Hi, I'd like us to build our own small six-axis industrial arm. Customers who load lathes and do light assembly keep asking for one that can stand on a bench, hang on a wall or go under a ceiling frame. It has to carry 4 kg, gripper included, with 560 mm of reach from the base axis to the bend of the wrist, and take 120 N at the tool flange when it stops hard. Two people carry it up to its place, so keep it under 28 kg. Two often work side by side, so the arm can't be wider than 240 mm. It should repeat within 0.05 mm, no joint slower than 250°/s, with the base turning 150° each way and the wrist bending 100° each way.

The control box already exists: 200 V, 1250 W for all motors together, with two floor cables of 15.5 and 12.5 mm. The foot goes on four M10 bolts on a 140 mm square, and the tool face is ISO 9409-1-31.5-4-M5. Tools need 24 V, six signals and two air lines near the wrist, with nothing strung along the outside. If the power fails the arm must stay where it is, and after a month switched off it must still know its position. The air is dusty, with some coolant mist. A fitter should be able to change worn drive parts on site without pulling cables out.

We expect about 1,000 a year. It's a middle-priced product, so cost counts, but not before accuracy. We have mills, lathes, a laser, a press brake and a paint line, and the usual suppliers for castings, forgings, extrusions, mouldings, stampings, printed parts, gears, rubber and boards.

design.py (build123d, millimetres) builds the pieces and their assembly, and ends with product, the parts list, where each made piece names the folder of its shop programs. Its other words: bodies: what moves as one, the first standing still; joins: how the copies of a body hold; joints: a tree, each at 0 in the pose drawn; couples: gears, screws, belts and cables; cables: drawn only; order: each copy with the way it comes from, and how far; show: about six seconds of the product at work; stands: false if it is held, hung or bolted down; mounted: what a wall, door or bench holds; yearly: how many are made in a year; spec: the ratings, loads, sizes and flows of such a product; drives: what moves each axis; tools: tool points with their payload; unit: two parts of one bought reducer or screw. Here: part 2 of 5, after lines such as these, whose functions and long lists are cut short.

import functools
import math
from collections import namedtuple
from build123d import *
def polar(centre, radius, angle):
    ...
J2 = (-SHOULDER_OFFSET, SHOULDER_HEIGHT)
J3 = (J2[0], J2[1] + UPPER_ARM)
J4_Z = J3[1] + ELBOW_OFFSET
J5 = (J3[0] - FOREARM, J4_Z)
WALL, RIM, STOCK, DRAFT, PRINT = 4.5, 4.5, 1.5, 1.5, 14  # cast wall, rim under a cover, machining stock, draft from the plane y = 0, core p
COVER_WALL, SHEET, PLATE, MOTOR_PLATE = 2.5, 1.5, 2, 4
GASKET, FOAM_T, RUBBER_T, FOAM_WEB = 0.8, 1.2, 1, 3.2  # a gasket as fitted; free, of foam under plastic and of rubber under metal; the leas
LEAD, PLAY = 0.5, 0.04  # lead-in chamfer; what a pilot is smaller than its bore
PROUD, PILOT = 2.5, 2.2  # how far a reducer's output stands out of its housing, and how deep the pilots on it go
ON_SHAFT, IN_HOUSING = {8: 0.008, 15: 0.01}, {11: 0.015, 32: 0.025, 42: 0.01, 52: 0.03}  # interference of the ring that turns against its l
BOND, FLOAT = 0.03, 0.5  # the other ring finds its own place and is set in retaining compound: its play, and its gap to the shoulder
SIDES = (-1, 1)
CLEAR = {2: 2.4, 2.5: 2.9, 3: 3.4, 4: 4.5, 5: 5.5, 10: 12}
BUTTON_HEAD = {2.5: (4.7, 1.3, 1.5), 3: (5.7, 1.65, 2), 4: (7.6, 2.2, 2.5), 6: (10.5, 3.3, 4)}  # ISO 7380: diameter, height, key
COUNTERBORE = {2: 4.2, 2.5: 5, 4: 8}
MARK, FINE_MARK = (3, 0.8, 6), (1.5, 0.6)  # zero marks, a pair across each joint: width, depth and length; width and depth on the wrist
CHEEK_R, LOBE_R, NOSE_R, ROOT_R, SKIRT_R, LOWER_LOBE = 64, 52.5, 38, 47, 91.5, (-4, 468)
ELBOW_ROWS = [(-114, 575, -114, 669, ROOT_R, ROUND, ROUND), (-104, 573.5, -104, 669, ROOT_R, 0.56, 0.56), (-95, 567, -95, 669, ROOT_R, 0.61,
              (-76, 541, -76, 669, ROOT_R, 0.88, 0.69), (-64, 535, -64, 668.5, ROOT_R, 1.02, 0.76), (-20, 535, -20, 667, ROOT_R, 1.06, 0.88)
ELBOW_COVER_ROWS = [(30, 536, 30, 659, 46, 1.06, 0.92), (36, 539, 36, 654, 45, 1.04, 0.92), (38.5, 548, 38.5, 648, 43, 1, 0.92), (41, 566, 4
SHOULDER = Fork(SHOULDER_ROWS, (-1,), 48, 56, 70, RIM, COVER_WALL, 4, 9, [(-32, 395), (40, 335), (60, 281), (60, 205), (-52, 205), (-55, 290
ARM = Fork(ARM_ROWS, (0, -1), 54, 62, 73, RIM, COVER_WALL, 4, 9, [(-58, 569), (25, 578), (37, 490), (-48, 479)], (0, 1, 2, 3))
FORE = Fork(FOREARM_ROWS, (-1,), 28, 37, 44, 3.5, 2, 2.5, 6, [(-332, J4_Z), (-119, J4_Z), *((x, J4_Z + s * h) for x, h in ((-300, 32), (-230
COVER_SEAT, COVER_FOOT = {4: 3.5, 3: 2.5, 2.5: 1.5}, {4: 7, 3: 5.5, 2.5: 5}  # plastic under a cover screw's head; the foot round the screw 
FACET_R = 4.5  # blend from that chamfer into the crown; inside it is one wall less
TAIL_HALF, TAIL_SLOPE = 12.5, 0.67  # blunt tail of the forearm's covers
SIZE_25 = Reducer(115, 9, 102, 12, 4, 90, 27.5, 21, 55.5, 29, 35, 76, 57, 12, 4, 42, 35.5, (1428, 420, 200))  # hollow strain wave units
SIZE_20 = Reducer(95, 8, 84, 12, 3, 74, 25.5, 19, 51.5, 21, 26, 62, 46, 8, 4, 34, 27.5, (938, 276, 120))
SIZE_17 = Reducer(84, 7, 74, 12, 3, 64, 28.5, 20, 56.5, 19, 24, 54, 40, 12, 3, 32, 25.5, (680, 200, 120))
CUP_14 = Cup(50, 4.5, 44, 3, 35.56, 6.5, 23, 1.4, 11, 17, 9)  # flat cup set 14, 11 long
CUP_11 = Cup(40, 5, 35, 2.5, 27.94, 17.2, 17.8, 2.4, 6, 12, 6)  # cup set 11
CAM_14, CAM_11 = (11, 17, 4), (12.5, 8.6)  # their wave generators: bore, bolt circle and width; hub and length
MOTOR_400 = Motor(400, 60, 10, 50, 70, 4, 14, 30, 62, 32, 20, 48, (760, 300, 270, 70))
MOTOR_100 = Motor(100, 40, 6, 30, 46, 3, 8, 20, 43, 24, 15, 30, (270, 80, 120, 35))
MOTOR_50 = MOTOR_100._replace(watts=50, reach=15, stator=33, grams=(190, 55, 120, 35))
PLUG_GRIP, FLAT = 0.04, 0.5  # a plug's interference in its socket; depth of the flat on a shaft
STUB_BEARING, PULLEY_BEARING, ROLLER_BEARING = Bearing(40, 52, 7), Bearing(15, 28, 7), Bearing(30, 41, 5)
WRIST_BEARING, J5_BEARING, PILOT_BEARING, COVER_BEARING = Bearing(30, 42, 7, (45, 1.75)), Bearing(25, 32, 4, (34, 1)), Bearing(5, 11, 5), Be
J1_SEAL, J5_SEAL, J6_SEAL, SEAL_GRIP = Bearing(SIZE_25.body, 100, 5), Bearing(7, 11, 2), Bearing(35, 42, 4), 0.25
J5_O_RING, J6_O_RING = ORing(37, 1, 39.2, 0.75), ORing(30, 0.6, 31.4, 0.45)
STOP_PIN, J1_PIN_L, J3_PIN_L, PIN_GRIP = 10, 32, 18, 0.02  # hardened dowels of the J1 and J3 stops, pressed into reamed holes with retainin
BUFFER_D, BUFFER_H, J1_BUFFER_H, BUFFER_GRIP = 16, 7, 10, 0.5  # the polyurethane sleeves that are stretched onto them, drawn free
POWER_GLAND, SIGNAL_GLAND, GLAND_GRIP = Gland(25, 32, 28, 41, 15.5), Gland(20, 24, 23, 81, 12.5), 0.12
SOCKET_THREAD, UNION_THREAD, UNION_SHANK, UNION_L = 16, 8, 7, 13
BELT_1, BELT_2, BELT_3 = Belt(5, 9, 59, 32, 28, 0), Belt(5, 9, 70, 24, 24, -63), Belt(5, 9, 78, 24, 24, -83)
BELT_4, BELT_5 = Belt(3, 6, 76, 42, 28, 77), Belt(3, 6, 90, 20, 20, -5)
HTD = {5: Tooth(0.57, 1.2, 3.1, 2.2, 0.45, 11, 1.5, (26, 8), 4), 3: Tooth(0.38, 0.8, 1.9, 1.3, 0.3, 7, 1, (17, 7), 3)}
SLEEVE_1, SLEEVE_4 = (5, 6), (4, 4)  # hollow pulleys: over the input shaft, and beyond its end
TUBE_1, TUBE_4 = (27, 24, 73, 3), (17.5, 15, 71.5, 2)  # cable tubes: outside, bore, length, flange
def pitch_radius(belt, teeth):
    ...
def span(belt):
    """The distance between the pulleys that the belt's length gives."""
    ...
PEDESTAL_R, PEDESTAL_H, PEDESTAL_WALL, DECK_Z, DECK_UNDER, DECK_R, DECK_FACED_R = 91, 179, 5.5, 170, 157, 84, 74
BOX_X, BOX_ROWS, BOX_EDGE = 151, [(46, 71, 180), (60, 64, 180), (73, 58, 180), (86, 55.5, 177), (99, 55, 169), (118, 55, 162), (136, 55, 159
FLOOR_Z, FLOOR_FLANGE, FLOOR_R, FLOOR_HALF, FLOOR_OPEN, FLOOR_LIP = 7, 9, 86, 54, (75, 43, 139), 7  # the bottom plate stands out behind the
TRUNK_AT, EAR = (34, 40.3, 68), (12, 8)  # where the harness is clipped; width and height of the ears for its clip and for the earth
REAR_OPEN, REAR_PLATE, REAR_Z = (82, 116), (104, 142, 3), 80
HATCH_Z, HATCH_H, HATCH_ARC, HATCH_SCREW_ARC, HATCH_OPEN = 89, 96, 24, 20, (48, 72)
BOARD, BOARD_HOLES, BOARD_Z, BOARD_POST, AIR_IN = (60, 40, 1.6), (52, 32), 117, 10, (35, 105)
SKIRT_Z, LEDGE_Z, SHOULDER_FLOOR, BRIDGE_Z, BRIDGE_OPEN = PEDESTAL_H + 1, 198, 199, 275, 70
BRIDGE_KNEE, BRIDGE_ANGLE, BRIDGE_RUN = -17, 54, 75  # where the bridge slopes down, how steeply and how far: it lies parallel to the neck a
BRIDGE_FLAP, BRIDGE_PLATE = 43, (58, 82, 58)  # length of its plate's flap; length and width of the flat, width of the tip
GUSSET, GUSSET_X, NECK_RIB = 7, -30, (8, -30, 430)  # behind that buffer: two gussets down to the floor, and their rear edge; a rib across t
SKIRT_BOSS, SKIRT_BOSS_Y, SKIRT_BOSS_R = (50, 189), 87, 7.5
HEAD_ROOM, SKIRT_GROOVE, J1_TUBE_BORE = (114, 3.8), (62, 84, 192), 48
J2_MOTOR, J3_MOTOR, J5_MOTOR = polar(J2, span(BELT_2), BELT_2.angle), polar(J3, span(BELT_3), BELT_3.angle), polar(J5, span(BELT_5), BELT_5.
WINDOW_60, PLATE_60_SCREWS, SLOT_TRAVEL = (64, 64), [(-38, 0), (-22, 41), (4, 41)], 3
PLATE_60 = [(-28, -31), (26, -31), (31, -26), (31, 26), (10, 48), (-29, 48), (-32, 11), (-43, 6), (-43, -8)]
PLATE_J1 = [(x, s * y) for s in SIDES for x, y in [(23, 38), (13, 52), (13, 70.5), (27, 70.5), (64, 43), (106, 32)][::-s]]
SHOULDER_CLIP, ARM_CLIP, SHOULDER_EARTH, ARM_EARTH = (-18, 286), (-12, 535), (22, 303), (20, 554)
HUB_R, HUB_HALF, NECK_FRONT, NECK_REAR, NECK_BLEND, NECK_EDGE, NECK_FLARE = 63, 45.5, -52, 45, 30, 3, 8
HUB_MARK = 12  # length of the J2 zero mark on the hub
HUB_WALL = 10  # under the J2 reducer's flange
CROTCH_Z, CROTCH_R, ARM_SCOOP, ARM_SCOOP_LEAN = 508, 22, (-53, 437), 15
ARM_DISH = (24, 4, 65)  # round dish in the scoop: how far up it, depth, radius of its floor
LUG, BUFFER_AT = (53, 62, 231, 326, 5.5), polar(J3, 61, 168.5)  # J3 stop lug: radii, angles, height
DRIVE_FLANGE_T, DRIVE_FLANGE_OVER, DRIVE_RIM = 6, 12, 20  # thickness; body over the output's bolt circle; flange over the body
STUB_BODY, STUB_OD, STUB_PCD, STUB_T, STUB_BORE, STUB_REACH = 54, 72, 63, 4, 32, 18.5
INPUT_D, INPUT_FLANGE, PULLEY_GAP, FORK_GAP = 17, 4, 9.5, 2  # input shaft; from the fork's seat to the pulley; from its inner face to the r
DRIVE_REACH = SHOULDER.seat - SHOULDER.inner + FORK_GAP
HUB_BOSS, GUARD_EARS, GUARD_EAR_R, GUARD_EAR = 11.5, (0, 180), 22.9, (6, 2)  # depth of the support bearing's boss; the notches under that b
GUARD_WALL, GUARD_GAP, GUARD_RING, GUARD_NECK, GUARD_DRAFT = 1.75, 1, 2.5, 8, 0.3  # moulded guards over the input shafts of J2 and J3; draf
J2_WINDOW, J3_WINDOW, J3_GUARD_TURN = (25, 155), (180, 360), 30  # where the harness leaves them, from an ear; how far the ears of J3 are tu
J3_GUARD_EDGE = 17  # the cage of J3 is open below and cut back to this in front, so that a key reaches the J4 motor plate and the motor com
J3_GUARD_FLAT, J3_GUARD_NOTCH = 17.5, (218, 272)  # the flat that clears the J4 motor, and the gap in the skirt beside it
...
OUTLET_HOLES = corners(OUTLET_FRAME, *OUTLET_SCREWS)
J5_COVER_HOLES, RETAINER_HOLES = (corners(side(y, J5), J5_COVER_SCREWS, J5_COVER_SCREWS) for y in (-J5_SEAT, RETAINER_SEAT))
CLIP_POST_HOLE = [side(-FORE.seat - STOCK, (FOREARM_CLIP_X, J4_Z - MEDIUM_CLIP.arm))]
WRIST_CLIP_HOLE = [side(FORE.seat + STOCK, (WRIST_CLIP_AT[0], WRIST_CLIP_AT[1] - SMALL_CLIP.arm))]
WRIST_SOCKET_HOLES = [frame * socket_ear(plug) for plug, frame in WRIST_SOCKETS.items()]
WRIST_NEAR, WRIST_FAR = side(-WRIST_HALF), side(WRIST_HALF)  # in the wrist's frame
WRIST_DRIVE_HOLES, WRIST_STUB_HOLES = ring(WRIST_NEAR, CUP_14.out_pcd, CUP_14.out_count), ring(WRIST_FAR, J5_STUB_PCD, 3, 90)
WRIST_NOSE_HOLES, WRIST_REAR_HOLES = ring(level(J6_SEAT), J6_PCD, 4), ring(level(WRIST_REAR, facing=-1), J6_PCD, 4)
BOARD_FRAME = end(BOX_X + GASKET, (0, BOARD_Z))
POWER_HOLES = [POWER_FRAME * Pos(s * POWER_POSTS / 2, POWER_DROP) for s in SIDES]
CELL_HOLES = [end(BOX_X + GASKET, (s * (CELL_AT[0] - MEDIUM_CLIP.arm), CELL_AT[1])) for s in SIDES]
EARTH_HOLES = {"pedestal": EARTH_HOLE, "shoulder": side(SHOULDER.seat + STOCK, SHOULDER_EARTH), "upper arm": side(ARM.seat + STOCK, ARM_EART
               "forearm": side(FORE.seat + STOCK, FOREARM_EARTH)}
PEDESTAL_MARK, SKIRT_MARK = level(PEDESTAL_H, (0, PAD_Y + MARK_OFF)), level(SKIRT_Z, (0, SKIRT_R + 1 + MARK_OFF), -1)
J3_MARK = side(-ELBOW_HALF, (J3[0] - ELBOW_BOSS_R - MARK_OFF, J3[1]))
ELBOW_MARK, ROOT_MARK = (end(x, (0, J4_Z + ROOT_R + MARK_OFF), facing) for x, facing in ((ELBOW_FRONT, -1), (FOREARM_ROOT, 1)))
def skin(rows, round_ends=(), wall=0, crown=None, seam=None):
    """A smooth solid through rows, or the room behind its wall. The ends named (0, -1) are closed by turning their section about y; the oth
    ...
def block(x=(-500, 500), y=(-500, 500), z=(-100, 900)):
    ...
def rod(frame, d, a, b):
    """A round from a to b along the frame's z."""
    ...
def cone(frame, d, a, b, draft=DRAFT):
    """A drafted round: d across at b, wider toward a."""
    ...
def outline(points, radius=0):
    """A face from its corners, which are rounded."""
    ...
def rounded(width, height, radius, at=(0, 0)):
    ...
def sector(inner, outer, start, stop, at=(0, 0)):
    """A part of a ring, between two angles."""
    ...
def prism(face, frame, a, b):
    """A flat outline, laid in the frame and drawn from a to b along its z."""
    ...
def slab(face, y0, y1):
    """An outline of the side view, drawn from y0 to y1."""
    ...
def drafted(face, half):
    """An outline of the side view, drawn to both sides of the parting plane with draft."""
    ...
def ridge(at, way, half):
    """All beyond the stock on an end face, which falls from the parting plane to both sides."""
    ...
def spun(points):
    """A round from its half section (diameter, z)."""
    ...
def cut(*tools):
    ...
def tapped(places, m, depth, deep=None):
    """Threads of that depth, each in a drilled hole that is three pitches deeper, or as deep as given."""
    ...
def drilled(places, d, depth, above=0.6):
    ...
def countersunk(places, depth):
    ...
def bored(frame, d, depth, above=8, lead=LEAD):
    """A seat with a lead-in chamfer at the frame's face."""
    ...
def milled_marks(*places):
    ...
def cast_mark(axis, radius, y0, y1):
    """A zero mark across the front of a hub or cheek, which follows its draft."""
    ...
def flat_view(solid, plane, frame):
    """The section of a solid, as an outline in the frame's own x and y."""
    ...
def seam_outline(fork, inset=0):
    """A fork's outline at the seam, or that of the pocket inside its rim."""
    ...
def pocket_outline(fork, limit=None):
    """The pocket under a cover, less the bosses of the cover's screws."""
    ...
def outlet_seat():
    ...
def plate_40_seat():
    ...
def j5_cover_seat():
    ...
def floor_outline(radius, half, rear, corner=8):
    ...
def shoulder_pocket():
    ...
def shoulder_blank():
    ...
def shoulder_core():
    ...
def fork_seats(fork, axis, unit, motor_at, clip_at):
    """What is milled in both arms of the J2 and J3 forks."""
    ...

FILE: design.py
def make_shoulder():
    under = level(SKIRT_Z, facing=-1)
    with BuildPart() as link:
        add(shoulder_blank())
        cut(shoulder_core())
        cut(block(z=(100, SKIRT_Z)), [block(y=(s * SHOULDER.seam, s * 120), z=(LEDGE_Z, 500)) for s in SIDES], *(drilled(SKIRT_TAPS[s], 2 * SKIRT_BOSS_R + 2, 0, 5) for s in SIDES))
        cut(rod(under, HEAD_ROOM[0], 1, -HEAD_ROOM[1]))
        cut(bored(level(SKIRT_Z + HEAD_ROOM[1], facing=-1), J1_SEAL.od, J1_FACE_Z - PILOT - SKIRT_Z - HEAD_ROOM[1], 1))
        cut(bored(level(J1_FACE_Z - PILOT, facing=-1), SIZE_25.output + PLAY, PILOT, 1), rod(Location(), J1_TUBE_BORE, 185, 205), rod(Location(), SIZE_25.out_pcd + 12, SHOULDER_FLOOR, SHOULDER_FLOOR + 4))
        fork_seats(SHOULDER, J2, SIZE_25, J2_MOTOR, SHOULDER_CLIP)
        cut(drilled(output_holes(level(J1_FACE_Z, facing=-1), SIZE_25), CLEAR[4], 10), tapped(BRIDGE_HOLES, 3, 6), tapped(FRONT_PAD_HOLES, 3, 6), *(tapped(SKIRT_TAPS[s], 5, 8) for s in SIDES))
        cut(tapped(BUMPER_SEATS, 4, 9), tapped([EARTH_HOLES["shoulder"]], 4, 9), milled_marks(SKIRT_MARK))
    return link.part


def neck_outline(inset=0):
    """The hub and neck of the upper arm."""
    with BuildSketch() as neck:
        with Locations(J2):
            Circle(HUB_R - inset)
        add(outline([(NECK_FRONT + inset, J2[1]), polar(J2, HUB_R - inset, -1), (NECK_REAR - inset, LOWER_LOBE[1] - 2), (NECK_FRONT + inset, LOWER_LOBE[1] - 2)]))
        fillet([v for v in neck.vertices() if abs(v.X - NECK_FRONT - inset) < 0.01 and v.Y < 420], NECK_BLEND + inset)
    return neck.face()


def crotch(wall=0):
    """The gap of the upper arm's fork, and the scoop in front of it that lets the forearm fold down."""
    half, top = ARM.inner + wall, J3[1] + LOBE_R + PRINT
    gap = prism(rounded(2 * half, top + 30 - CROTCH_Z + wall, CROTCH_R + wall, (0, (top + 30 + CROTCH_Z - wall) / 2)), end(0, (0, 0), 1), -85, 60) & block(z=(0, top))
    with BuildSketch() as section:
        Ellipse(20 + wall, half - 1)
    scoop, (up, depth, radius) = Pos(ARM_SCOOP[0], 0, ARM_SCOOP[1]) * Rot(0, ARM_SCOOP_LEAN, 0), ARM_DISH
    dish = Solid.make_sphere(radius + wall, angle1=50).moved(scoop * Pos(depth - radius, 0, up) * Rot(0, 90, 0))
    return [gap, prism(section.face(), scoop * Pos(-20, 0), -12, 100), dish]


@functools.cache
def upper_arm_blank():
    with BuildPart() as neck:
        add(drafted(neck_outline(), HUB_HALF + NECK_FLARE + 4))
        flank = rounded(200, 40, NECK_FLARE, (LOBE_R + 97, HUB_HALF + 20))
        cut([Solid.revolve(flank, 360, Axis.Y).moved(Pos(LOWER_LOBE[0], 0, LOWER_LOBE[1]) * Rot(0, 0, turn) * Rot(0, -90, 0)) for turn in (0, 180)])
        fillet([e for e in neck.edges() if abs(abs(e.center().Y) - HUB_HALF) < 0.01 and e.center().Z < J2[1] - 20], NECK_EDGE)
    with BuildPart() as blank:
        add(skin(ARM.rows, ARM.ends) & block(y=(-ARM.seam - STOCK, ARM.seam + STOCK)))
        add(neck.solid())
        cut(cast_mark(J2, HUB_R, -HUB_HALF - 1, HUB_MARK - HUB_HALF))
    return blank.solid()


@functools.cache
def upper_arm_core():
    web, hub = ARM.seat + STOCK, side(0, J2, -1)
    seat = -J2_UNIT.position.Y
    with BuildPart() as gap:
        add([*crotch(), cast_mark(J3, LOBE_R, -ARM.inner - MARK[2], 1 - ARM.inner)])
        cut(slab(sector(*LUG[:4], J3), -ARM.inner - 1, LUG[4] - ARM.inner))
    with BuildPart() as core:
        add(skin(ARM.rows, ARM.ends, WALL) & block(y=(-ARM.inner + 1, ARM.inner - 1), z=(400, CROTCH_Z - WALL)))
        add(slab(neck_outline(WALL + 1), WALL - HUB_HALF, HUB_HALF - WALL))
        cut(crotch(WALL)[1:], rod(hub, 2 * HUB_R + 1, seat - HUB_WALL, 50), rod(hub, STUB_BEARING.od + 10, HUB_BOSS - HUB_HALF, -50))
        cut(slab(rounded(40, NECK_RIB[0], 3, (NECK_RIB[1] - 20, NECK_RIB[2])), -ARM.inner, ARM.inner))
        add([rod(hub, SIZE_25.body - 2 * STOCK, 0, 40), rod(hub, SIZE_25.od + 1 - 2 * STOCK, seat + STOCK, HUB_HALF + PRINT), rod(hub, STUB_BEARING.od - 4 - 2 * STOCK, -30, -HUB_HALF - PRINT)])
        add([slab(pocket_outline(ARM), s * web, s * (ARM.seam + PRINT)) for s in SIDES])
        add([slab(rounded(*WINDOW_60, 9, J3_MOTOR), -66, 66), rod(side(-1, J3), drive_body(SIZE_20) - 2 * STOCK, 45, 66), rod(side(1, J3), STUB_BODY - 2 * STOCK, 45, 66)])
        cut([prism(rounded(22, 22, 7, (s * 4, s * 4)), place, ARM.inner - 1 - web, 0) for s, place in zip(SIDES, TOOLING_HOLES)])
        add(gap.solid())
    return core.solid()


def guard_notches(axis, half, turn):
    """Where the cutter goes in for a guard's ears, in the shoulder of the support bearing's seat."""
    return [side(half - STUB_BEARING.width - 1, polar(axis, GUARD_EAR_R, turn + angle)) for angle in GUARD_EARS]


def hub_seats(frame, unit, axis, half, guard_turn=0):
    """What is milled in the inner link of J2 and J3: the reducer's seat on one side, the bearing's on the other."""
    cut(rod(frame, unit.od + 1, 0, 30), bored(side(half, axis), housing_seat(STUB_BEARING), STUB_BEARING.width + 1, 1))
    cut(bored(frame, unit.body, 12, 1), rod(side(half, axis), STUB_BEARING.od - 4, -HUB_BOSS - 0.5, 0), drilled(guard_notches(axis, half, guard_turn), *GUARD_EAR))
    cut(tapped(flange_holes(frame, unit), unit.screw, 12))


def make_upper_arm():
    with BuildPart() as link:
        add(upper_arm_blank())
        cut(upper_arm_core())
        cut([block(y=(s * ARM.seam, s * 120)) for s in SIDES])
        fork_seats(ARM, J3, SIZE_20, J3_MOTOR, ARM_CLIP)
        hub_seats(J2_UNIT, SIZE_25, J2, HUB_HALF)
        cut(drilled(TOOLING_HOLES, TOOLING_D, 12), tapped([EARTH_HOLES["upper arm"]], 4, 9))
    return link.part


def elbow_rear_outline(inset=0):
    """The rim of the elbow's rear opening in (y, z), or the opening with its bosses."""
    frame = end(ELBOW_REAR, (0, 0), 1)
    with BuildSketch() as rear:
        add(flat_view(skin(ELBOW_ROWS, (), inset), Plane(frame), frame))
        if inset:
            add(rounded(J4_MOTOR_WAY, J4_MOTOR_WAY, 6, J4_MOTOR).moved(Pos(*J4_MOTOR_LIFT)))
            with Locations(*ELBOW_COVER_SCREWS):
                Circle(ELBOW_COVER_BOSS, mode=Mode.SUBTRACT)
    return rear.sketch.faces().sort_by(SortBy.AREA)[-1]


def buffer_recess():
    """The recess round the J3 stop buffer, in the frame of its hole."""
    lobe = Vector(BUFFER_LOBE_AT) - Vector(BUFFER_AT)
    way, spread = math.degrees(math.atan2(lobe.Y, lobe.X)), math.degrees(math.acos((BUFFER_SEAT - BUFFER_LOBE) / 2 / lobe.length))
    seat, tip = [polar((0, 0), BUFFER_SEAT / 2, way + a) for a in (spread, 180, -spread)], [polar(tuple(lobe), BUFFER_LOBE / 2, way + a) for a in (-spread, 0, spread)]
    return Face(Wire([Edge.make_three_point_arc(*seat), Edge.make_line(seat[-1], tip[0]), Edge.make_three_point_arc(*tip), Edge.make_line(tip[-1], seat[0])]))


@functools.cache
def elbow_blank():
    with BuildPart() as blank:
        add(skin(ELBOW_ROWS))
        cut(ridge((ELBOW_FRONT, 0, 0), (-1, 0, 0), ROOT_R), ridge((ELBOW_REAR, 0, 0), (1, 0, 0), ROOT_R))
        add([cone(side(s, J3), 2 * ELBOW_BOSS_R, 25, ELBOW_HALF - 1) for s in SIDES])
        add(spun([(0, -6), (EYE_SEAT + 8, -6), (EYE_SEAT, STOCK), (0, STOCK + 0.3)]).moved(EYE))  # seat for the lifting eye
    return blank.solid()


@functools.cache
def elbow_core():
    hub, seat = side(0, J3, -1), -J3_UNIT.position.Y
    with BuildPart() as core:
        add(skin(ELBOW_ROWS, (), WALL) & block(x=(J4_SEAT + 9, ELBOW_REAR - 10)))
        add(prism(elbow_rear_outline(WALL + 0.5), end(ELBOW_REAR, (0, 0), 1), -12, PRINT))
        cut([rod(hole, J4_BOSS, -45, STOCK) for hole in J4_PLATE_HOLES], block((0, 20), (-2, 2), (-45, 0)).moved(J4_PLATE_HOLES[1]), rod(J3_BUFFER_HOLE[0], BUFFER_SEAT, BUFFER_H - J3_PIN_L, 0))
        cut(rod(side(J3_BUFFER_HOLE[0].position.Y, BUFFER_LOBE_AT), BUFFER_LOBE + 4, -WALL, 0))
        cut(rod(hub, 2 * ELBOW_BOSS_R + 2, seat - 8, 60), rod(hub, STUB_BEARING.od + 10, HUB_BOSS - ELBOW_HALF, -60), rod(EYE, EYE_BOSS[0], -EYE_BOSS[1], 0))
        cut(prism(rounded(30, EARTH_RIB, 4, (EARTH_RIB / 2 - 15, 0)), EARTH_HOLES["elbow"], -EARTH_RIB, 0), prism(rounded(30, EAR[0], 5, (15 - EAR[0] / 2, 0)), ELBOW_CLIP_HOLE[0], -EAR[1], 0))
        cut([prism(rounded(J4_GUARD_RIB, 30, 3.5, (0, 15 - J4_GUARD_RIB / 2)), hole, -J4_GUARD_RIB, STOCK) for hole in J4_GUARD_HOLES])
        add([prism(rounded(*CHIN_OPEN, 8), CHIN_FRAME, -12, 1), prism(rounded(CHIN_PLATE[0] + 1, CHIN_PLATE[1] + 1, 5), CHIN_FRAME, 0, PRINT)])
        add([rod(hub, SIZE_20.body - 2 * STOCK, 0, 45), rod(hub, SIZE_20.od + 1 - 2 * STOCK, seat + STOCK, ELBOW_HALF + PRINT), rod(hub, STUB_BEARING.od - 4 - 2 * STOCK, -30, -ELBOW_HALF - PRINT)])
        add([rod(J4_UNIT, SIZE_17.body - 2 * STOCK, -15, 5), rod(J4_UNIT, SIZE_17.od + 1 - 2 * STOCK, STOCK, SIZE_17.flange + PRINT)])
    return core.solid()


def make_elbow_housing():
    with BuildPart() as link:
        add(elbow_blank())
        cut(elbow_core())
        cut(block(x=(-200, ELBOW_FRONT)), block(x=(ELBOW_REAR, 100)), rod(EYE, 30, 0, 5), rod(J4_UNIT, SIZE_17.od + 1, 0, 20), prism(buffer_recess(), J3_BUFFER_HOLE[0], 0, 3))
        cut(bored(J4_UNIT, SIZE_17.body, 12, 1))
        hub_seats(J3_UNIT, SIZE_20, J3, ELBOW_HALF, J3_GUARD_TURN)
        cut(tapped(flange_holes(J4_UNIT, SIZE_17), 3, 10), tapped(ELBOW_COVER_HOLES, 3, 7), drilled(J3_BUFFER_HOLE, STOP_PIN, J3_PIN_L - BUFFER_H + 1), tapped([EYE], 6, EYE_BOSS[1] + 2), drilled(J4_PLATE_HOLES, J4_SPOT, 0, 3))
        cut(tapped(J4_PLATE_HOLES, 4, 9), tapped(CHIN_HOLES, 3, 7), tapped([EARTH_HOLES["elbow"]], 4, EARTH_RIB + 1.5), milled_marks(J3_MARK, ELBOW_MARK))
        cut(drilled(J4_GUARD_HOLES, J4_GUARD_SPOT, 0, 3), tapped(J4_GUARD_HOLES, 3, J4_GUARD_RIB + 1), tapped(ELBOW_CLIP_HOLE, 4, EAR[1] + 1.5))
    return link.part


def forearm_pocket():
    return pocket_outline(FORE, rounded(300, 300, 0, (FOREARM_WALL - 154, J4_Z)))


def forearm_tail():
    """The covers and their gaskets end in a blunt wedge, so that no feather edge is left."""
    half = [(FOREARM_ROOT - 0.5, TAIL_HALF), (FOREARM_ROOT - 100.5, TAIL_HALF + 100 * TAIL_SLOPE), (-400, TAIL_HALF + 100 * TAIL_SLOPE)]
    return outline([(x, J4_Z + h) for x, h in half] + [(x, J4_Z - h) for x, h in reversed(half)])


@functools.cache
def forearm_blank():
    with BuildPart() as blank:
        add(skin(FORE.rows, FORE.ends) & block(y=(-FORE.seam - STOCK, FORE.seam + STOCK)))
        cut(ridge((FOREARM_ROOT, 0, 0), (1, 0, 0), ROOT_R))
        add(drafted(rounded(OUTLET[0] + 4, 12, 2, (OUTLET_X, OUTLET_Z + STOCK - 5.5)), OUTLET[1] / 2 + 1))  # pad for the outlet plate
    return blank.solid()


@functools.cache
def forearm_core():
    web, root, deep = FORE.seat + STOCK, end(FOREARM_ROOT), FOREARM_ROOT - J4_FACE_X
    with BuildPart() as core:
        add(skin(FORE.rows, FORE.ends, WALL) & block(x=(FORK_X + WALL, FOREARM_WALL - STOCK), y=(-FOREARM_ROOM, FOREARM_ROOM)))
        add(prism(rounded(140, 2 * FORK_CLEAR, 3, (FORK_X - 70, 0)), level(J4_Z), -58, 58))
        cut([cone(side(s * FORE.inner, J5, -s), FORK_BOSS, -4, 0, 30) for s in SIDES])
        add([rod(end(FORK_X), FORK_WINDOW, -8, 5), prism(rounded(*OUTLET_OPEN, 6), OUTLET_FRAME, -15, PRINT)])
        add([slab(forearm_pocket(), s * web, s * (FORE.seam + PRINT)) for s in SIDES])
        add([slab(rounded(*WINDOW_40, 6, J5_MOTOR), -40, 40), slab(rounded(40, 50, 8, (-162, J4_Z)), 25, 40)])  # motor and cable windows
        add([rod(side(-1, J5), CUP_14.od - 2 * STOCK, 20, 40), rod(side(1, J5), WRIST_BEARING.od - 2 * STOCK, 20, 40), cast_mark(J5, NOSE_R, FORK_CLEAR - 1, FORK_CLEAR + MARK[2])])
        add([rod(root, J4_TUBE_BORE - 2 * STOCK, 0, 25), rod(root, SIZE_17.body + 2 - 2 * STOCK, -PRINT, deep - PILOT - STOCK), rod(root, SIZE_17.output - 2 * STOCK, 0, deep - STOCK)])
    return core.solid()

def make_forearm():
    root, near, far = end(FOREARM_ROOT), side(-J5_SEAT, J5), side(WRIST_FLANGE_SEAT, J5)
    deep, web = FOREARM_ROOT - J4_FACE_X, FORE.seat - FORE.inner
    with BuildPart() as link:
        add(forearm_blank())
        cut(forearm_core())
        cut(block(x=(FOREARM_ROOT, 0)), [block(y=(s * FORE.seam, s * 90)) for s in SIDES], prism(outlet_seat(), OUTLET_FRAME, 0, 8))
        cut(rod(root, SIZE_17.pcd + 8, -1, 3), rod(root, SIZE_17.body + 2, 0, deep - PILOT), rod(root, J4_TUBE_BORE, 0, 25), rod(end(FOREARM_WALL), SIZE_17.out_pcd + 10, 0, 4))
        cut(slab(j5_cover_seat(), -J5_SEAT, -60), slab(j5_cover_seat(), RETAINER_SEAT, 60), rod(far, WRIST_BEARING.flange[0] + 1, 0, 20), slab(plate_40_seat(), -FORE.seat, -60))
        cut(bored(end(J4_FACE_X + PILOT, facing=1), SIZE_17.output + PLAY, PILOT, 1), bored(near, CUP_14.od + PLAY / 2, web, 1), bored(far, housing_seat(WRIST_BEARING), web, 1))
        cut(drilled(output_holes(end(J4_FACE_X, facing=1), SIZE_17), CLEAR[3], 10), tapped(J5_COVER_HOLES, 2.5, web + 0.5), tapped(plate_holes(FORE, J5_MOTOR, PLATE_40_SCREWS), 3, web + 1.5),
            tapped(FORK_HOLES, 3, 6), tapped(OUTLET_HOLES, 3, 8), *(tapped(cover_holes(FORE, s), 2.5, 6.5) for s in SIDES))
        cut(drilled(CLIP_POST_HOLE, CLEAR[3], 10), tapped(WRIST_CLIP_HOLE + WRIST_SOCKET_HOLES, 3, 4), tapped(RETAINER_HOLES, 2.5, RETAINER_SEAT - FORE.inner + 1), tapped([EARTH_HOLES["forearm"]], 4, 10), milled_marks(ROOT_MARK))
    return link.part


# ================================================================ Covers: the outside with its scallops, less the room with a sleeve round each scallop
def scallop_room(seat, d, a, b, way=None):
    """A drafted round over a screw's seat, d across at b. With a way it is a notch, which runs out through the cover's side in that direction."""
    if way is None:
        return cone(seat, d, a, b)
    with BuildSketch() as notch:
        SlotCenterPoint((d / 2, 0), (0, 0), d)
    return Solid.extrude_taper(notch.face(), (0, 0, a - b), -DRAFT).moved(seat * Pos(0, 0, b) * Rot(0, 0, way))


def notch_ways(fork):
    """The direction of each notch in the side view, square to the cover's rim."""
    rim = seam_outline(fork).outer_wire()
    ways = {k: rim.closest_points(Vertex(*fork.screws[k], 0))[0] - Vector(fork.screws[k]) for k in fork.notched}
    return {k: round(math.degrees(math.atan2(way.Y, way.X))) for k, way in ways.items()}


def cover_parts(outside, room, keep, places, m, scallop, wall, notches=None):
    """The solids that the cavity and the core of a cover's mould leave free, and the feet that reach into the core."""
    seats = [(seat, (notches or {}).get(k)) for k, seat in enumerate(lift(places, GASKET + COVER_SEAT[m]))]
    foot = cone(Location(), COVER_FOOT[m] - 0.1, GASKET + 0.3, 0)
    hole = spun([(0, COVER_SEAT[m] + 1), (CLEAR[m] + 0.2, COVER_SEAT[m] + 1), (CLEAR[m], 0), (CLEAR[m] + 0.1, -1.5), (0, -1.5)]).moved(Pos(0, 0, GASKET))
    with BuildPart() as outer:
        add(outside & keep)
        cut([scallop_room(seat, scallop, 40, 0, way) for seat, way in seats])
        add([foot.moved(place) for place in places])
        cut([hole.moved(place) for place in places])
    with BuildPart() as hollow:
        add(room)
        cut([scallop_room(seat, scallop + 1.4 * wall, 45, -COVER_SEAT[m] - 6, way) for seat, way in seats])
    return outer.solid(), hollow.solids().sort_by(SortBy.VOLUME)[-1], keep, [(foot - hole).moved(place) for place in places]


@functools.cache
def fork_cover_parts(name):
    fork = {"shoulder": SHOULDER, "arm": ARM, "forearm": FORE}[name]
    keep, seam = block(y=(-fork.seam - GASKET, -130)), None if fork is FORE else fork.seam
    room = skin(fork.rows, fork.ends, fork.wall, seam=seam) & block(y=(3 - fork.seam, -130))
    if fork is SHOULDER:  # it ends just over the skirt's ledge
        foot = Pos(0, -fork.seam, LEDGE_Z + 0.4) * Rot(-DRAFT, 0, 0)
        keep, room = keep & block(z=(0, 300)).moved(foot), room & block(z=(fork.wall, 300)).moved(foot)
        room = room.solid()
        room = room.fillet(FACET_R - fork.wall, [edge for edge in room.faces().sort_by(Axis.Z)[0].edges() if edge.center().Y < 2.9 - fork.seam])  # bottom wall into the crown
    if fork is FORE:  # its tail ends just short of the root
        keep = keep & Solid.extrude_taper(forearm_tail(), (0, 0, 30), DRAFT).moved(side(-fork.seam, facing=-1))
        room = room & block(x=(-400, fork.screws[1][0] - 6))
    return cover_parts(skin(fork.rows, fork.ends, seam=seam), room, keep, cover_holes(fork, -1), fork.screw, fork.scallop, fork.wall, notch_ways(fork))


@functools.cache
def elbow_cover_parts():
    room = skin([(row[0] - 2.2, row[1] + 1.5, row[2] - 2.2, row[3] - 1.5, row[4] - 1.7, *row[5:]) for row in ELBOW_COVER_ROWS])
    return cover_parts(skin(ELBOW_COVER_ROWS), room, block(x=(ELBOW_REAR + GASKET, 90)), ELBOW_COVER_HOLES, 3, ELBOW_SCALLOP, COVER_WALL)


def cover(parts, far=False):
    with BuildPart() as shell:
        add(parts[0])
        cut(parts[1])
        if far:
            mirror(about=Plane.XZ, mode=Mode.REPLACE)
    return shell.part


def make_near_shoulder_cover():
    return cover(fork_cover_parts("shoulder"))


def make_far_shoulder_cover():
    return cover(fork_cover_parts("shoulder"), far=True)


def make_near_arm_cover():
    return cover(fork_cover_parts("arm"))


def make_far_arm_cover():
    return cover(fork_cover_parts("arm"), far=True)


def make_near_forearm_cover():
    return cover(fork_cover_parts("forearm"))


def make_far_forearm_cover():
    return cover(fork_cover_parts("forearm"), far=True)


def make_elbow_cover():
    return cover(elbow_cover_parts())


# ================================================================ Gaskets and sheet pieces, each but the rolled hatch with its underside on z = 0
def seen(places, frame):
    """Where holes lie in a plate that is put at the frame."""
    return [tuple((frame.inverse() * place).position)[:2] for place in places]


def plate(shape, thickness, holes=(), slots=()):
    """A flat piece. holes: (places, diameter); slots: (places, width, angle), for tensioning a belt."""
    with BuildPart() as flat:
        with BuildSketch():
            add(shape)
            for places, d in holes:
                with Locations(*places):
                    Circle(d / 2, mode=Mode.SUBTRACT)
            for places, width, angle in slots:
                with Locations(*places):
                    SlotCenterToCenter(SLOT_TRAVEL, width, rotation=angle, mode=Mode.SUBTRACT)
        extrude(amount=thickness)
    return flat.part


def foam_gasket(rim, opening, screws, m):
    """It passes inside the cover's feet, so that the screws lie outside the seal."""
    hole = COVER_FOOT[m] + 0.4
    with BuildSketch() as band:
        add(rim - opening)
        with Locations(*screws):
            Circle(hole / 2 + FOAM_WEB)
        add(rim, mode=Mode.INTERSECT)
        for at in screws:
            way = rim.outer_wire().closest_points(Vertex(*at, 0))[0] - Vector(at)
            with Locations(at):
                Circle(hole / 2, mode=Mode.SUBTRACT)
            if way.length < hole / 2 + FOAM_WEB:
                add(rounded(10, hole - 0.2, 0, (5, 0)).moved(Pos(*at) * Rot(0, 0, math.degrees(math.atan2(way.Y, way.X)))), mode=Mode.SUBTRACT)
    return plate(band.faces().sort_by(SortBy.AREA)[-1], FOAM_T, [])


def make_shoulder_gasket():
    return foam_gasket(seam_outline(SHOULDER) & rounded(300, 300, 0, (0, LEDGE_Z + 150.4)), offset(shoulder_pocket(), -0.5), SHOULDER.screws, 4)


def make_arm_gasket():
    return foam_gasket(seam_outline(ARM), pocket_outline(ARM), ARM.screws, 4)


def make_forearm_gasket():
    return foam_gasket(seam_outline(FORE) & forearm_tail(), forearm_pocket(), FORE.screws, 2.5)


def make_elbow_gasket():
    return foam_gasket(elbow_rear_outline(), elbow_rear_outline(WALL + 0.5), ELBOW_COVER_SCREWS, 3)


def make_connector_gasket():
    return plate(rounded(*REAR_PLATE[:2], 8) - rounded(*REAR_OPEN, 10), RUBBER_T, [(seen(REAR_HOLES, REAR_FRAME), CLEAR[4])])


def make_bottom_gasket():
    return plate(floor_outline(FLOOR_R, FLOOR_HALF, BOX_X) - floor_outline(*FLOOR_OPEN), RUBBER_T, [(seen(FLOOR_HOLES, Location()), CLEAR[4])])


def make_outlet_gasket():
    return plate(rounded(*OUTLET[:2], 4) - rounded(*OUTLET_OPEN, 6), RUBBER_T, [(seen(OUTLET_HOLES, OUTLET_FRAME), CLEAR[3])])


def wrist_rear_outline():
    return rounded(2 * WRIST_HALF, 2 * WRIST_HALF, 0) & Face(Wire.make_circle(WRIST_D / 2))


def make_wrist_gasket():
    return plate(wrist_rear_outline() - rounded(WRIST_POCKET, WRIST_POCKET, WRIST_CORNER), RUBBER_T, [(seen(WRIST_REAR_HOLES, Location()), CLEAR[2.5])])


OUTLET_AT = OUTLET_FRAME * level(GASKET)
GLAND_SEATS = [end(BOX_X + GASKET + REAR_PLATE[2], (0, gland.z), 1) for gland in (POWER_GLAND, SIGNAL_GLAND)]
AIR_IN_SEATS = [end(BOX_X + GASKET + REAR_PLATE[2], (s * AIR_IN[0], AIR_IN[1]), 1) for s in SIDES]
AIR_OUT_SEATS = [OUTLET_AT * Pos(UNIONS_AT[0], s * UNIONS_AT[1], OUTLET[2]) for s in SIDES]
BOARD_POSTS = corners(BOARD_FRAME, *BOARD_HOLES)


def make_connector_plate():
    glands = [(seen([seat], REAR_FRAME), gland.thread + 0.2) for seat, gland in zip(GLAND_SEATS, (POWER_GLAND, SIGNAL_GLAND))]
    return plate(rounded(*REAR_PLATE[:2], 8), REAR_PLATE[2], [(seen(REAR_HOLES, REAR_FRAME), CLEAR[4]), (seen(BOARD_POSTS + POWER_HOLES, REAR_FRAME), CLEAR[3]), (seen(AIR_IN_SEATS, REAR_FRAME), UNION_THREAD + 0.2),
                                                              (seen(CELL_HOLES, REAR_FRAME), 3), *glands])


def make_bottom_plate():
    return plate(floor_outline(FLOOR_R, FLOOR_HALF, BOX_X + FLOOR_LIP), PLATE, [(seen(FLOOR_HOLES, Location()), CLEAR[4])])


def make_fork_plate():
    return plate(rounded(*FORK_PLATE, 4), SHEET, [(seen(FORK_HOLES, end(FORK_X)), CLEAR[3])])


def make_wrist_plate():
    return plate(wrist_rear_outline(), SHEET, [(seen(WRIST_REAR_HOLES, Location()), CLEAR[2.5])])


def make_outlet_plate():
    return plate(rounded(*OUTLET[:2], 4), OUTLET[2], [([(SOCKET_AT, 0)], SOCKET_THREAD + 0.2), (seen(AIR_OUT_SEATS, OUTLET_FRAME), UNION_THREAD + 0.2), (seen(OUTLET_HOLES, OUTLET_FRAME), CLEAR[3])])


def make_chin_plate():
    return plate(rounded(*CHIN_PLATE, 4.5), SHEET, [(seen(CHIN_HOLES, CHIN_FRAME), CLEAR[3])])


def make_wrist_retainer():
    return plate(rounded(J5_COVER[0], J5_COVER[0], J5_COVER[1]), PLATE, [([(0, 0)], RETAINER_BORE), (seen(RETAINER_HOLES, side(RETAINER_SEAT, J5)), CLEAR[2.5])])


def motor_cutout(motor, at=(0, 0)):
    return [([at], motor.pilot + 0.2), (seen(motor_holes(Pos(*at), motor), Location()), CLEAR[motor.screw])]


def make_j1_motor_plate():
    return plate(outline(PLATE_J1, 6), MOTOR_PLATE, motor_cutout(MOTOR_400, (span(BELT_1), 0)), [(seen(POST_HOLES, Location()), CLEAR[5], 0)])


def make_large_motor_plate():
    return plate(outline(PLATE_60, 5), MOTOR_PLATE, motor_cutout(MOTOR_400), [(PLATE_60_SCREWS, CLEAR[4], (BELT_2.angle + BELT_3.angle) / 2)])


def make_j4_motor_plate():
    return plate(outline(PLATE_J4, 4.5), MOTOR_PLATE, motor_cutout(MOTOR_100), [(PLATE_J4_SCREWS, CLEAR[4], BELT_4.angle)])


def make_j5_motor_plate():
    return plate(rounded(*PLATE_40[:2], 5), PLATE_40[2], motor_cutout(MOTOR_50), [(PLATE_40_SCREWS, CLEAR[3], 0)])


def bent(line, thickness, width):
    """A strip along x and z that lies on one side of the line and is bent to an inside radius of its thickness; its width runs along y."""
    with BuildPart() as strip:
        with BuildSketch(Plane.XZ):
            ways = [(Vector(b) - Vector(a)).normalized() for a, b in zip(line, line[1:])]
            turns = [a.cross(b).Z for a, b in zip(ways, ways[1:])]
            other = [Vector(p) + Vector(-(a + b).Y, (a + b).X) * (thickness / (1 + a.dot(b))) for p, a, b in zip(line, [ways[0], *ways], [*ways, ways[-1]])]
            face = Face(Wire.make_polygon([*map(Vector, line), *other[::-1]]))
            for turn, p, q in zip(turns, line[1:], other[1:]):
                for corner, radius in ((Vector(p), 2 if turn > 0 else 1), (q, 1 if turn > 0 else 2)):
                    face = face.fillet_2d(radius * thickness, [v for v in face.vertices() if (Vector(v) - corner).length < 1e-6])
            add(face)
        extrude(amount=width / 2, both=True)
    return strip.part


def flap_corners(knee=0):
    """What is cut from the corners of the bridge plate's flap. Its lengths count from the knee."""
    tip, half = knee - BRIDGE_FLAP, BRIDGE_PLATE[1] / 2
    return [outline([(tip - 1, s * BRIDGE_PLATE[2] / 2), (tip, s * BRIDGE_PLATE[2] / 2), (knee - 5, s * half), (knee - 5, s * (half + 1)), (tip - 1, s * (half + 1))][::s]) for s in SIDES]


def make_bridge_plate():
    with BuildPart() as lid:
        add(bent([polar((0, 0), -BRIDGE_FLAP, BRIDGE_ANGLE), (0, 0), (BRIDGE_PLATE[0], 0)], SHEET, BRIDGE_PLATE[1]))
        cut([prism(corner, Rot(0, -BRIDGE_ANGLE, 0), -1, 3) for corner in flap_corners()])
        cut(drilled([Pos(-BRIDGE_KNEE, 0, -BRIDGE_Z) * place for place in BRIDGE_HOLES + FRONT_PAD_HOLES], CLEAR[3], 1, 3))
    return lid.part


def make_hatch():
    with BuildPart() as hatch:
        with BuildSketch(Plane.XZ.rotated((0, 0, -90 - HATCH_ARC))):
            with Locations((PEDESTAL_R + SHEET / 2, 0)):
                Rectangle(SHEET, HATCH_H)
        revolve(axis=Axis.Z, revolution_arc=2 * HATCH_ARC)
        fillet([e for e in hatch.edges() if abs(e.length - SHEET) < 1e-6], 6)
        cut(drilled([Pos(0, 0, -HATCH_Z) * place for place in HATCH_HOLES[:4]], CLEAR[3], 1, 3))
    return hatch.part


def make_junction_board():
    return plate(rounded(*BOARD[:2], 2), BOARD[2], [(seen(BOARD_POSTS, BOARD_FRAME), 3.2)])


# ================================================================ Turned pieces. A profile runs (diameter, z) up the outside, then up the bore.
def stepped(*steps):
    """A profile from steps (diameter, from, to)."""
    return [point for d, a, b in steps for point in ((d, a), (d, b))]


def broken(profile, way, size=0.3):
    """The same with its outside (way 1) or bore (way -1) edges chamfered, as lead-ins."""
    out, last = [], len(profile) - 1
    for k, (d, z) in enumerate(profile):
        mate, along = (profile[k - 1], 1) if k % 2 == 0 else (profile[min(k + 1, last)], -1)
        edge = min(size, abs(mate[0] - d) / 5 if 0 < k < last else size, abs(profile[k + along][1] - z) / 3)
        if k in (0, last) or way * (d - mate[0]) > 0:
            out += [(d - 2 * way * edge, z), (d, z + along * edge)][::along]
        else:
            out.append((d, z))
    return out


Turned = namedtuple("Turned", "outside bore")


def profile(outside, bore=(), lead=0.3, mouth=0.3):
    return Turned(broken(stepped(*outside), 1, lead), broken(stepped(*bore), -1, mouth) if bore else [])


def turned(shape):
    ends = [(0, shape.outside[-1][1]), (0, shape.outside[0][1])]
    return spun([*shape.outside, *(shape.bore[::-1] or ends)])


def drive_flange_profile(unit):
    top, seat = DRIVE_REACH + DRIVE_FLANGE_T, DRIVE_REACH + DRIVE_FLANGE_T - PULLEY_BEARING.width - FLOAT
    return profile([(unit.shaft + 5 - PLAY, -PILOT, 0), (drive_body(unit) - PLAY, 0, DRIVE_REACH), (drive_body(unit) + DRIVE_RIM, DRIVE_REACH, top)], [(unit.shaft + 1.5, -PILOT, 2), (24, 2, seat), (PULLEY_BEARING.od + BOND, seat, top)])


DRIVE_TOP, DRIVE_SINK = level(DRIVE_REACH + DRIVE_FLANGE_T), 5


def drive_flange(unit):
    with BuildPart() as flange:
        add(turned(drive_flange_profile(unit)))
        cut(drilled(drive_holes(DRIVE_TOP, unit), CLEAR[4], DRIVE_FLANGE_T + 0.5), drilled(output_holes(DRIVE_TOP, unit), CLEAR[4], 20))
        cut(drilled(output_holes(DRIVE_TOP, unit), COUNTERBORE[4], DRIVE_SINK))
    return flange.part


def make_j2_drive_flange():
    return drive_flange(SIZE_25)


def make_j3_drive_flange():
    return drive_flange(SIZE_20)


def pulley_length(belt, hub=True):
    tooth = HTD[belt.pitch]
    return tooth.face + 2 * tooth.flange + tooth.hub[1] * hub


def input_shaft_profile(unit):
    seat = unit.length - 1 + DRIVE_REACH
    bearing, pulley = seat + DRIVE_FLANGE_T - PULLEY_BEARING.width, seat + PULLEY_GAP
    return profile([(unit.hub, -INPUT_FLANGE, 0), (unit.bore - PLAY, 0, 3), (INPUT_D, 3, bearing), (PULLEY_BEARING.bore + ON_SHAFT[PULLEY_BEARING.bore], bearing, pulley), (MOTOR_400.shaft - PLAY / 2, pulley, pulley + pulley_length(BELT_2))])


INPUT_FLAT = 10


def input_shaft(unit):
    tip = input_shaft_profile(unit).outside[-1][1]
    with BuildPart() as shaft:
        add(turned(input_shaft_profile(unit)))
        cut(drilled(ring(level(-INPUT_FLANGE, facing=-1), unit.hub_pcd, 6), CLEAR[3], INPUT_FLANGE + 0.5), block((MOTOR_400.shaft / 2 - FLAT, 20), (-9, 9), (tip - INPUT_FLAT, tip + 1)))
    return shaft.part


def make_j2_input_shaft():
    return input_shaft(SIZE_25)


def make_j3_input_shaft():
    return input_shaft(SIZE_20)


STUB_WEB, STUB_NECK = SHOULDER.seat - SHOULDER.inner, STUB_BEARING.width + FLOAT - STUB_REACH
STUB = profile([(STUB_BEARING.bore - BOND, -STUB_REACH, STUB_NECK), (STUB_BEARING.bore + 3.5, STUB_NECK, -STUB_WEB), (STUB_BODY - PLAY, -STUB_WEB, 0), (STUB_OD, 0, STUB_T)],
               [(STUB_BORE, -STUB_REACH, STUB_T)], LEAD, 1.5)


def make_support_stub():
    with BuildPart() as stub:
        add(turned(STUB))
        cut(drilled(ring(level(STUB_T), STUB_PCD, 6), CLEAR[4], STUB_T + 0.5))
    return stub.part


def guard_shapes(unit, frame, half):
    """A cable guard's outside, the room in its cage and the room in its cap, and the heights of its floor and its skirt. Its z runs inward from the shoulder of the support bearing."""
    flange = half - STUB_BEARING.width - 1 - frame.position.Y + hub_end(unit) - INPUT_FLANGE
    floor, skirt = flange - BUTTON_HEAD[3][1] - GUARD_GAP - GUARD_WALL, flange + 2 * INPUT_FLANGE
    cap, wall = unit.hub + 2 * (GUARD_GAP + GUARD_WALL), 2 * GUARD_WALL
    outside = spun([(0, FLOAT), (GUARD_CAGE, FLOAT), (GUARD_CAGE, GUARD_NECK), (cap, floor), (cap, skirt), (0, skirt)])
    in_cage = spun([(0, 0), (GUARD_CAGE - wall + 2 * GUARD_DRAFT, 0), (GUARD_CAGE - wall + GUARD_DRAFT, GUARD_NECK), (cap - wall, floor), (0, floor)])
    in_cap = spun([(0, floor + GUARD_WALL), (cap - wall, floor + GUARD_WALL), (cap - wall + GUARD_DRAFT, skirt), (0, skirt)])
    return outside, in_cage, in_cap, floor, skirt


GUARD_CAGE = STUB_BEARING.od - 4.5
GUARD_EARS_INSIDE = GUARD_CAGE - 1.5  # the ears touch the bearing's outer ring only
J2_GUARD, J3_GUARD = (SIZE_25, J2_UNIT, HUB_HALF), (SIZE_20, J3_UNIT, ELBOW_HALF)


def cable_guard(seat, window):
    """A cap over the input shaft's flange and screws, on a cage that leads the harness past it. The support bearing holds its ears."""
    outside, in_cage, in_cap, floor, _ = guard_shapes(*seat)
    with BuildPart() as guard:
        add(outside)
        cut(in_cage, in_cap)
        cut(prism(sector(1, GUARD_CAGE, *window), Location(), FLOAT + GUARD_RING, floor))
        add([rod(Pos(*polar((0, 0), GUARD_EAR_R, angle)), GUARD_EAR[0] - 0.4, 0, GUARD_EAR[1]) - rod(Location(), GUARD_EARS_INSIDE, -1, 3) for angle in GUARD_EARS])
    return guard.part


def make_j2_cable_guard():
    return cable_guard(J2_GUARD, J2_WINDOW)


def make_j3_cable_guard():
    floor, skirt = guard_shapes(*J3_GUARD)[3:]
    with BuildPart() as guard:
        add(cable_guard(J3_GUARD, J3_WINDOW))
        cut(block((-GUARD_CAGE, 0), (-1, GUARD_CAGE), (FLOAT + GUARD_RING, floor)).moved(Pos(-J3_GUARD_EDGE, 0) * Rot(0, 0, -DRAFT)))
        cut(block(y=(-GUARD_CAGE, -J3_GUARD_FLAT), z=(floor - 1, skirt + 1)).moved(Rot(0, 0, -J3_GUARD_TURN)))
        cut(prism(sector(1, GUARD_CAGE, *J3_GUARD_NOTCH), Location(), floor + GUARD_WALL, skirt + 1))
    return guard.part


def j4_guard_shapes():
    """The J4 guard's bell mouth as a full ring, and the room in front of it and inside that ring's wall."""
    (throat, lip), inner = J4_THROAT, J4_MOUTH - GUARD_WALL
    crown = throat + 2 * J4_MOUTH
    bell, channel = (Solid.make_torus(crown / 2, radius, Plane.XY.offset(lip)) for radius in (J4_MOUTH, inner))
    room = spun([(0, 0), (crown + 2 * inner + 2 * GUARD_DRAFT, 0), (crown + 2 * inner, lip), (0, lip)])
    return (bell & block(z=(lip, 10))).solid(), room.fuse(channel & block(z=(lip, 10)))


def make_j4_cable_guard():
    """A shield over the pulley's screws and the belt. Its bell mouth leads the harness into the J4 tube and keeps it off the tube's rim."""
    bell, room = j4_guard_shapes()
    with BuildPart() as guard:
        with BuildSketch() as plan:
            Circle(J4_GUARD_D / 2)
            for at in J4_GUARD_EARS:
                SlotCenterPoint((0, 0), at, J4_GUARD_EAR)
            add(rounded(4 * J4_GUARD_D, J4_GUARD_D, 0, (0, -J4_GUARD_D / 2)) - Face(Wire.make_circle(J4_GUARD_D / 2)), mode=Mode.SUBTRACT)
            fillet([v for v in plan.vertices() if v.Y > 1 and abs(math.hypot(v.X, v.Y) - J4_GUARD_D / 2) < 0.01], 3)
        extrude(amount=J4_GUARD_T, taper=DRAFT)
        cut(rod(Location(), J4_THROAT[0] + 2 * J4_MOUTH, -1, 5), [cone(Pos(*at), CLEAR[3], J4_GUARD_T + 1, 0) for at in J4_GUARD_EARS])
        add(bell)
        cut(room)
    return guard.part


def tube_profile(unit, tube, pilot):
    od, bore, length, flange = tube
    return profile([(od, -length, -3), (pilot - PLAY, -3, 0), (unit.out_pcd + 2 * unit.out_screw + 1, 0, flange)], [(bore, -length, flange - 1.5), (bore + 3, flange - 1.5, flange)], 0.3, 0.4)


def cable_tube(unit, tube, pilot):
    with BuildPart() as liner:
        add(turned(tube_profile(unit, tube, pilot)))
        cut(drilled(output_holes(level(tube[3]), unit), CLEAR[unit.out_screw], tube[3] + 0.5))
    return liner.part


def make_j1_cable_tube():
    return cable_tube(SIZE_25, TUBE_1, J1_TUBE_BORE)


def make_j4_cable_tube():
    return cable_tube(SIZE_17, TUBE_4, J4_TUBE_BORE)


def tip_radius(belt, teeth):
    return round(pitch_radius(belt, teeth) - HTD[belt.pitch].land, 2)


def groove_form(belt, teeth):
    """One half of a pulley's groove on +x: the centres of its round bottom and of the radius at the tooth's tip, and where that radius meets the bottom and the rim."""
    tooth, rim = HTD[belt.pitch], tip_radius(belt, teeth)
    bottom, out, apart = Vector(rim - tooth.depth + tooth.groove / 2, 0), rim - tooth.tip, tooth.groove / 2 + tooth.tip
    x = (out ** 2 - apart ** 2 + bottom.X ** 2) / (2 * bottom.X)
    tip = Vector(x, math.sqrt(out ** 2 - x ** 2))
    return bottom, tip, bottom + (tip - bottom) * (tooth.groove / 2 / apart), tip * (rim / out)


def toothed(belt, teeth):
    """The section of an HTD pulley, its first groove on +x."""
    tooth, (bottom, tip, flank, crest) = HTD[belt.pitch], groove_form(belt, teeth)
    half = [flank, tip + ((flank + crest) / 2 - tip).normalized() * tooth.tip, crest]
    pitch = [*(Vector(p.X, -p.Y) for p in half[::-1]), bottom - Vector(tooth.groove / 2, 0), *half, Vector(polar((0, 0), crest.length, 180 / teeth))]
    points = [p.rotate(Axis.Z, 360 * k / teeth) for k in range(teeth) for p in pitch]
    return Face(Wire([Edge.make_three_point_arc(points[k], points[k + 1], points[(k + 2) % len(points)]) for k in range(0, len(points), 2)]))


def hollow_pulley_profile(unit, belt, sleeve, over=0):
    return profile([(2 * (tip_radius(belt, belt.driven) + over), -sleeve[0], sleeve[1])], [(unit.hub + PLAY / 2, -sleeve[0], 0), (unit.bore, 0, sleeve[1])], 0.3 + over)


def hollow_pulley(unit, belt, sleeve):
    with BuildPart() as pulley:
        add(turned(hollow_pulley_profile(unit, belt, sleeve, over=0.5)))
        add(prism(toothed(belt, belt.driven), Location(), -10, 10), mode=Mode.INTERSECT)
        cut(drilled(ring(level(sleeve[1]), unit.hub_pcd, 6), CLEAR[3], sleeve[1] + 0.5))
    return pulley.part


def make_j1_hollow_pulley():
    return hollow_pulley(SIZE_25, BELT_1, SLEEVE_1)


def make_j4_hollow_pulley():
    return hollow_pulley(SIZE_17, BELT_4, SLEEVE_4)


# ---- The J5 gear is built into the near arm of the fork; its pieces count outward from the wrist's side. The wrist runs on a bearing in each arm, the input shaft on two of its own.
# The near bearing floats 0.4 clear of the groove's floor. O-rings on both faces of the circular spline and a lip seal on the input shaft close the grease chamber.
J5_JOURNAL, J5_CUP_TOP, J5_COVER_FOOT = 0.4 - J5_GROOVE[1], CUP_14.depth + CUP_14.width, J5_SEAT - WRIST_HALF
J5_CAM, PILOT_FOOT, COVER_BEARING_Z = J5_CUP_TOP - CAM_14[2], CUP_14.floor - PILOT_BEARING.width, J5_CUP_TOP + 0.3

COVER_BEARING_TOP, J5_RECESS = COVER_BEARING_Z + COVER_BEARING.width, CUP_14.depth - J5_O_RING.depth
COVER_FLOAT = 0.3  # the input shaft goes home on the pilot bearing; the cover's bearing finds its own place, this far from the floor of its seat
COVER_BEARING_FLOOR = COVER_BEARING_TOP + COVER_FLOAT
J5_SEAL_TOP, J5_SEAL_BOSS = COVER_BEARING_TOP + 0.2 + J5_SEAL.width, 15  # the seal is pressed in flush with a boss that lies within the belt's teeth
J5_COVER_TOP, J5_PULLEY_Z, J5_PULLEY_BORE = J5_SEAL_TOP - 0.7, J5_SEAL_TOP + 0.4, 6
J5_FLANGE, J5_TIP, PILOT_RELIEF = (25, 2), J5_PULLEY_Z + HTD[3].face, (9, 0.5)
J5_HOUSING = profile([(J5_NOSE, J5_JOURNAL + J5_BEARING.flange[1], FORE.inner - WRIST_HALF), (CUP_14.od - PLAY / 2, FORE.inner - WRIST_HALF, CUP_14.depth)],
                     [(housing_seat(J5_BEARING), J5_JOURNAL + J5_BEARING.flange[1], J5_JOURNAL + J5_BEARING.width), (J5_ROOM, J5_JOURNAL + J5_BEARING.width, J5_RECESS), (J5_O_RING.recess, J5_RECESS, CUP_14.depth)])
J5_SHAFT = profile([(PILOT_BEARING.bore - BOND, PILOT_FOOT, CUP_14.floor), (PILOT_BEARING.bore + 1.5, CUP_14.floor, J5_CAM - J5_FLANGE[1]), (J5_FLANGE[0], J5_CAM - J5_FLANGE[1], J5_CAM), (CAM_14[0] - PLAY / 2, J5_CAM, J5_CUP_TOP - 0.5),
                    (COVER_BEARING.bore + 1.5, J5_CUP_TOP - 0.5, COVER_BEARING_Z), (COVER_BEARING.bore + ON_SHAFT[COVER_BEARING.bore], COVER_BEARING_Z, COVER_BEARING_TOP),
                    (J5_SEAL.bore, COVER_BEARING_TOP, J5_PULLEY_Z), (J5_PULLEY_BORE - PLAY / 2, J5_PULLEY_Z, J5_TIP)])
J5_STUB_TOP = WRIST_BEARING.width + J5_STUB_HEAD[1]
J5_STUB = profile([(J5_STUB_PILOT[0] - PLAY / 2, -J5_STUB_PILOT[1], NIP), (WRIST_BEARING.bore - BOND, NIP, WRIST_BEARING.width), (J5_STUB_HEAD[0], WRIST_BEARING.width, J5_STUB_TOP), (J5_DRUM[0], J5_STUB_TOP, J5_STUB_TOP + J5_DRUM[1])],
                  [(J5_STUB_BORE, -J5_STUB_PILOT[1], J5_STUB_TOP + J5_DRUM[1])], 0.3, 0.2)
J5_CAM_HOLES, J5_STUB_HOLES = ring(level(J5_CAM - J5_FLANGE[1], facing=-1), CAM_14[1], 3), [WRIST_FAR.inverse() * place for place in lift(WRIST_STUB_HOLES, J5_STUB_TOP)]
J5_COVER_TOP_HOLES, TIE_PLACE = corners(level(J5_COVER_TOP), J5_COVER_SCREWS, J5_COVER_SCREWS), side(-J5_DRUM[0] / 2, (0, J5_STUB_TOP + TIE_HOLE[1]))


def j5_spline_holes(z):
    """They lie between and beside the belt's runs."""
    return ring(level(z), CUP_14.pcd, 6, BELT_5.angle)


def make_j5_housing():
    with BuildPart() as housing:
        add(turned(J5_HOUSING))
        cut(tapped(j5_spline_holes(CUP_14.depth), 3, 5, 6))
    return housing.part


def make_j5_input_shaft():
    with BuildPart() as shaft:
        add(turned(J5_SHAFT))
        cut(countersunk(J5_CAM_HOLES, J5_FLANGE[1] + 0.5), block((J5_PULLEY_BORE / 2 - FLAT, 9), (-9, 9), (J5_PULLEY_Z + 0.5, J5_TIP + 1)))
    return shaft.part


def make_j5_gear_cover():
    under, floor = level(J5_COVER_FOOT, facing=-1), J5_CUP_TOP + J5_O_RING.depth
    with BuildPart() as lid:
        with BuildSketch(Plane.XY.offset(J5_COVER_FOOT)):
            RectangleRounded(J5_COVER[0], J5_COVER[0], J5_COVER[1])
        extrude(amount=J5_COVER_TOP - J5_COVER_FOOT)
        add(rod(Location(), J5_SEAL_BOSS, J5_COVER_TOP, J5_SEAL_TOP))
        cut(bored(under, CUP_14.od + PLAY / 2, J5_CUP_TOP - J5_COVER_FOOT, 1), rod(Location(), J5_O_RING.recess, J5_COVER_FOOT, floor))
        cut(bored(level(floor, facing=-1), COVER_BEARING.od + BOND, COVER_BEARING_FLOOR - floor, 0.3, 0.3), bored(level(J5_SEAL_TOP), J5_SEAL.od, J5_SEAL.width + 1, 1, SEAL_GRIP))
        cut(drilled(j5_spline_holes(J5_COVER_TOP), CLEAR[3], J5_COVER_TOP - J5_CUP_TOP + 0.5), drilled(J5_COVER_TOP_HOLES, CLEAR[2.5], J5_COVER_TOP))
    return lid.part


def make_wrist_stub():
    """It turns with the wrist, and its head clamps the far bearing's inner ring. The J6 cables leave by the open side of its drum and are tied to the outside."""
    with BuildPart() as stub:
        add(turned(J5_STUB))
        cut(drilled(J5_STUB_HOLES, CLEAR[2.5], J5_STUB_TOP + 0.5), drilled([TIE_PLACE], TIE_HOLE[0], 2), block((J5_DRUM_CUT, 20), (-20, 20), (J5_STUB_TOP, 40)))
    return stub.part


# ---- The wrist's pieces share its frame
J6_FOOT, HUB_REAR, ROLLER_Z, RING_TOP = J6_GEAR - J6_PILOT, J6_GEAR + CUP_11.depth, ROLLER_TOP - ROLLER_BEARING.width, WRIST_FRONT + RING_T
WRIST_ROUGH_BORE, ROLLER_LAND, RING_SINK, TOOL_SINK, TOOL_THREAD = 36, 36.5, 3.2, 7.7, 9
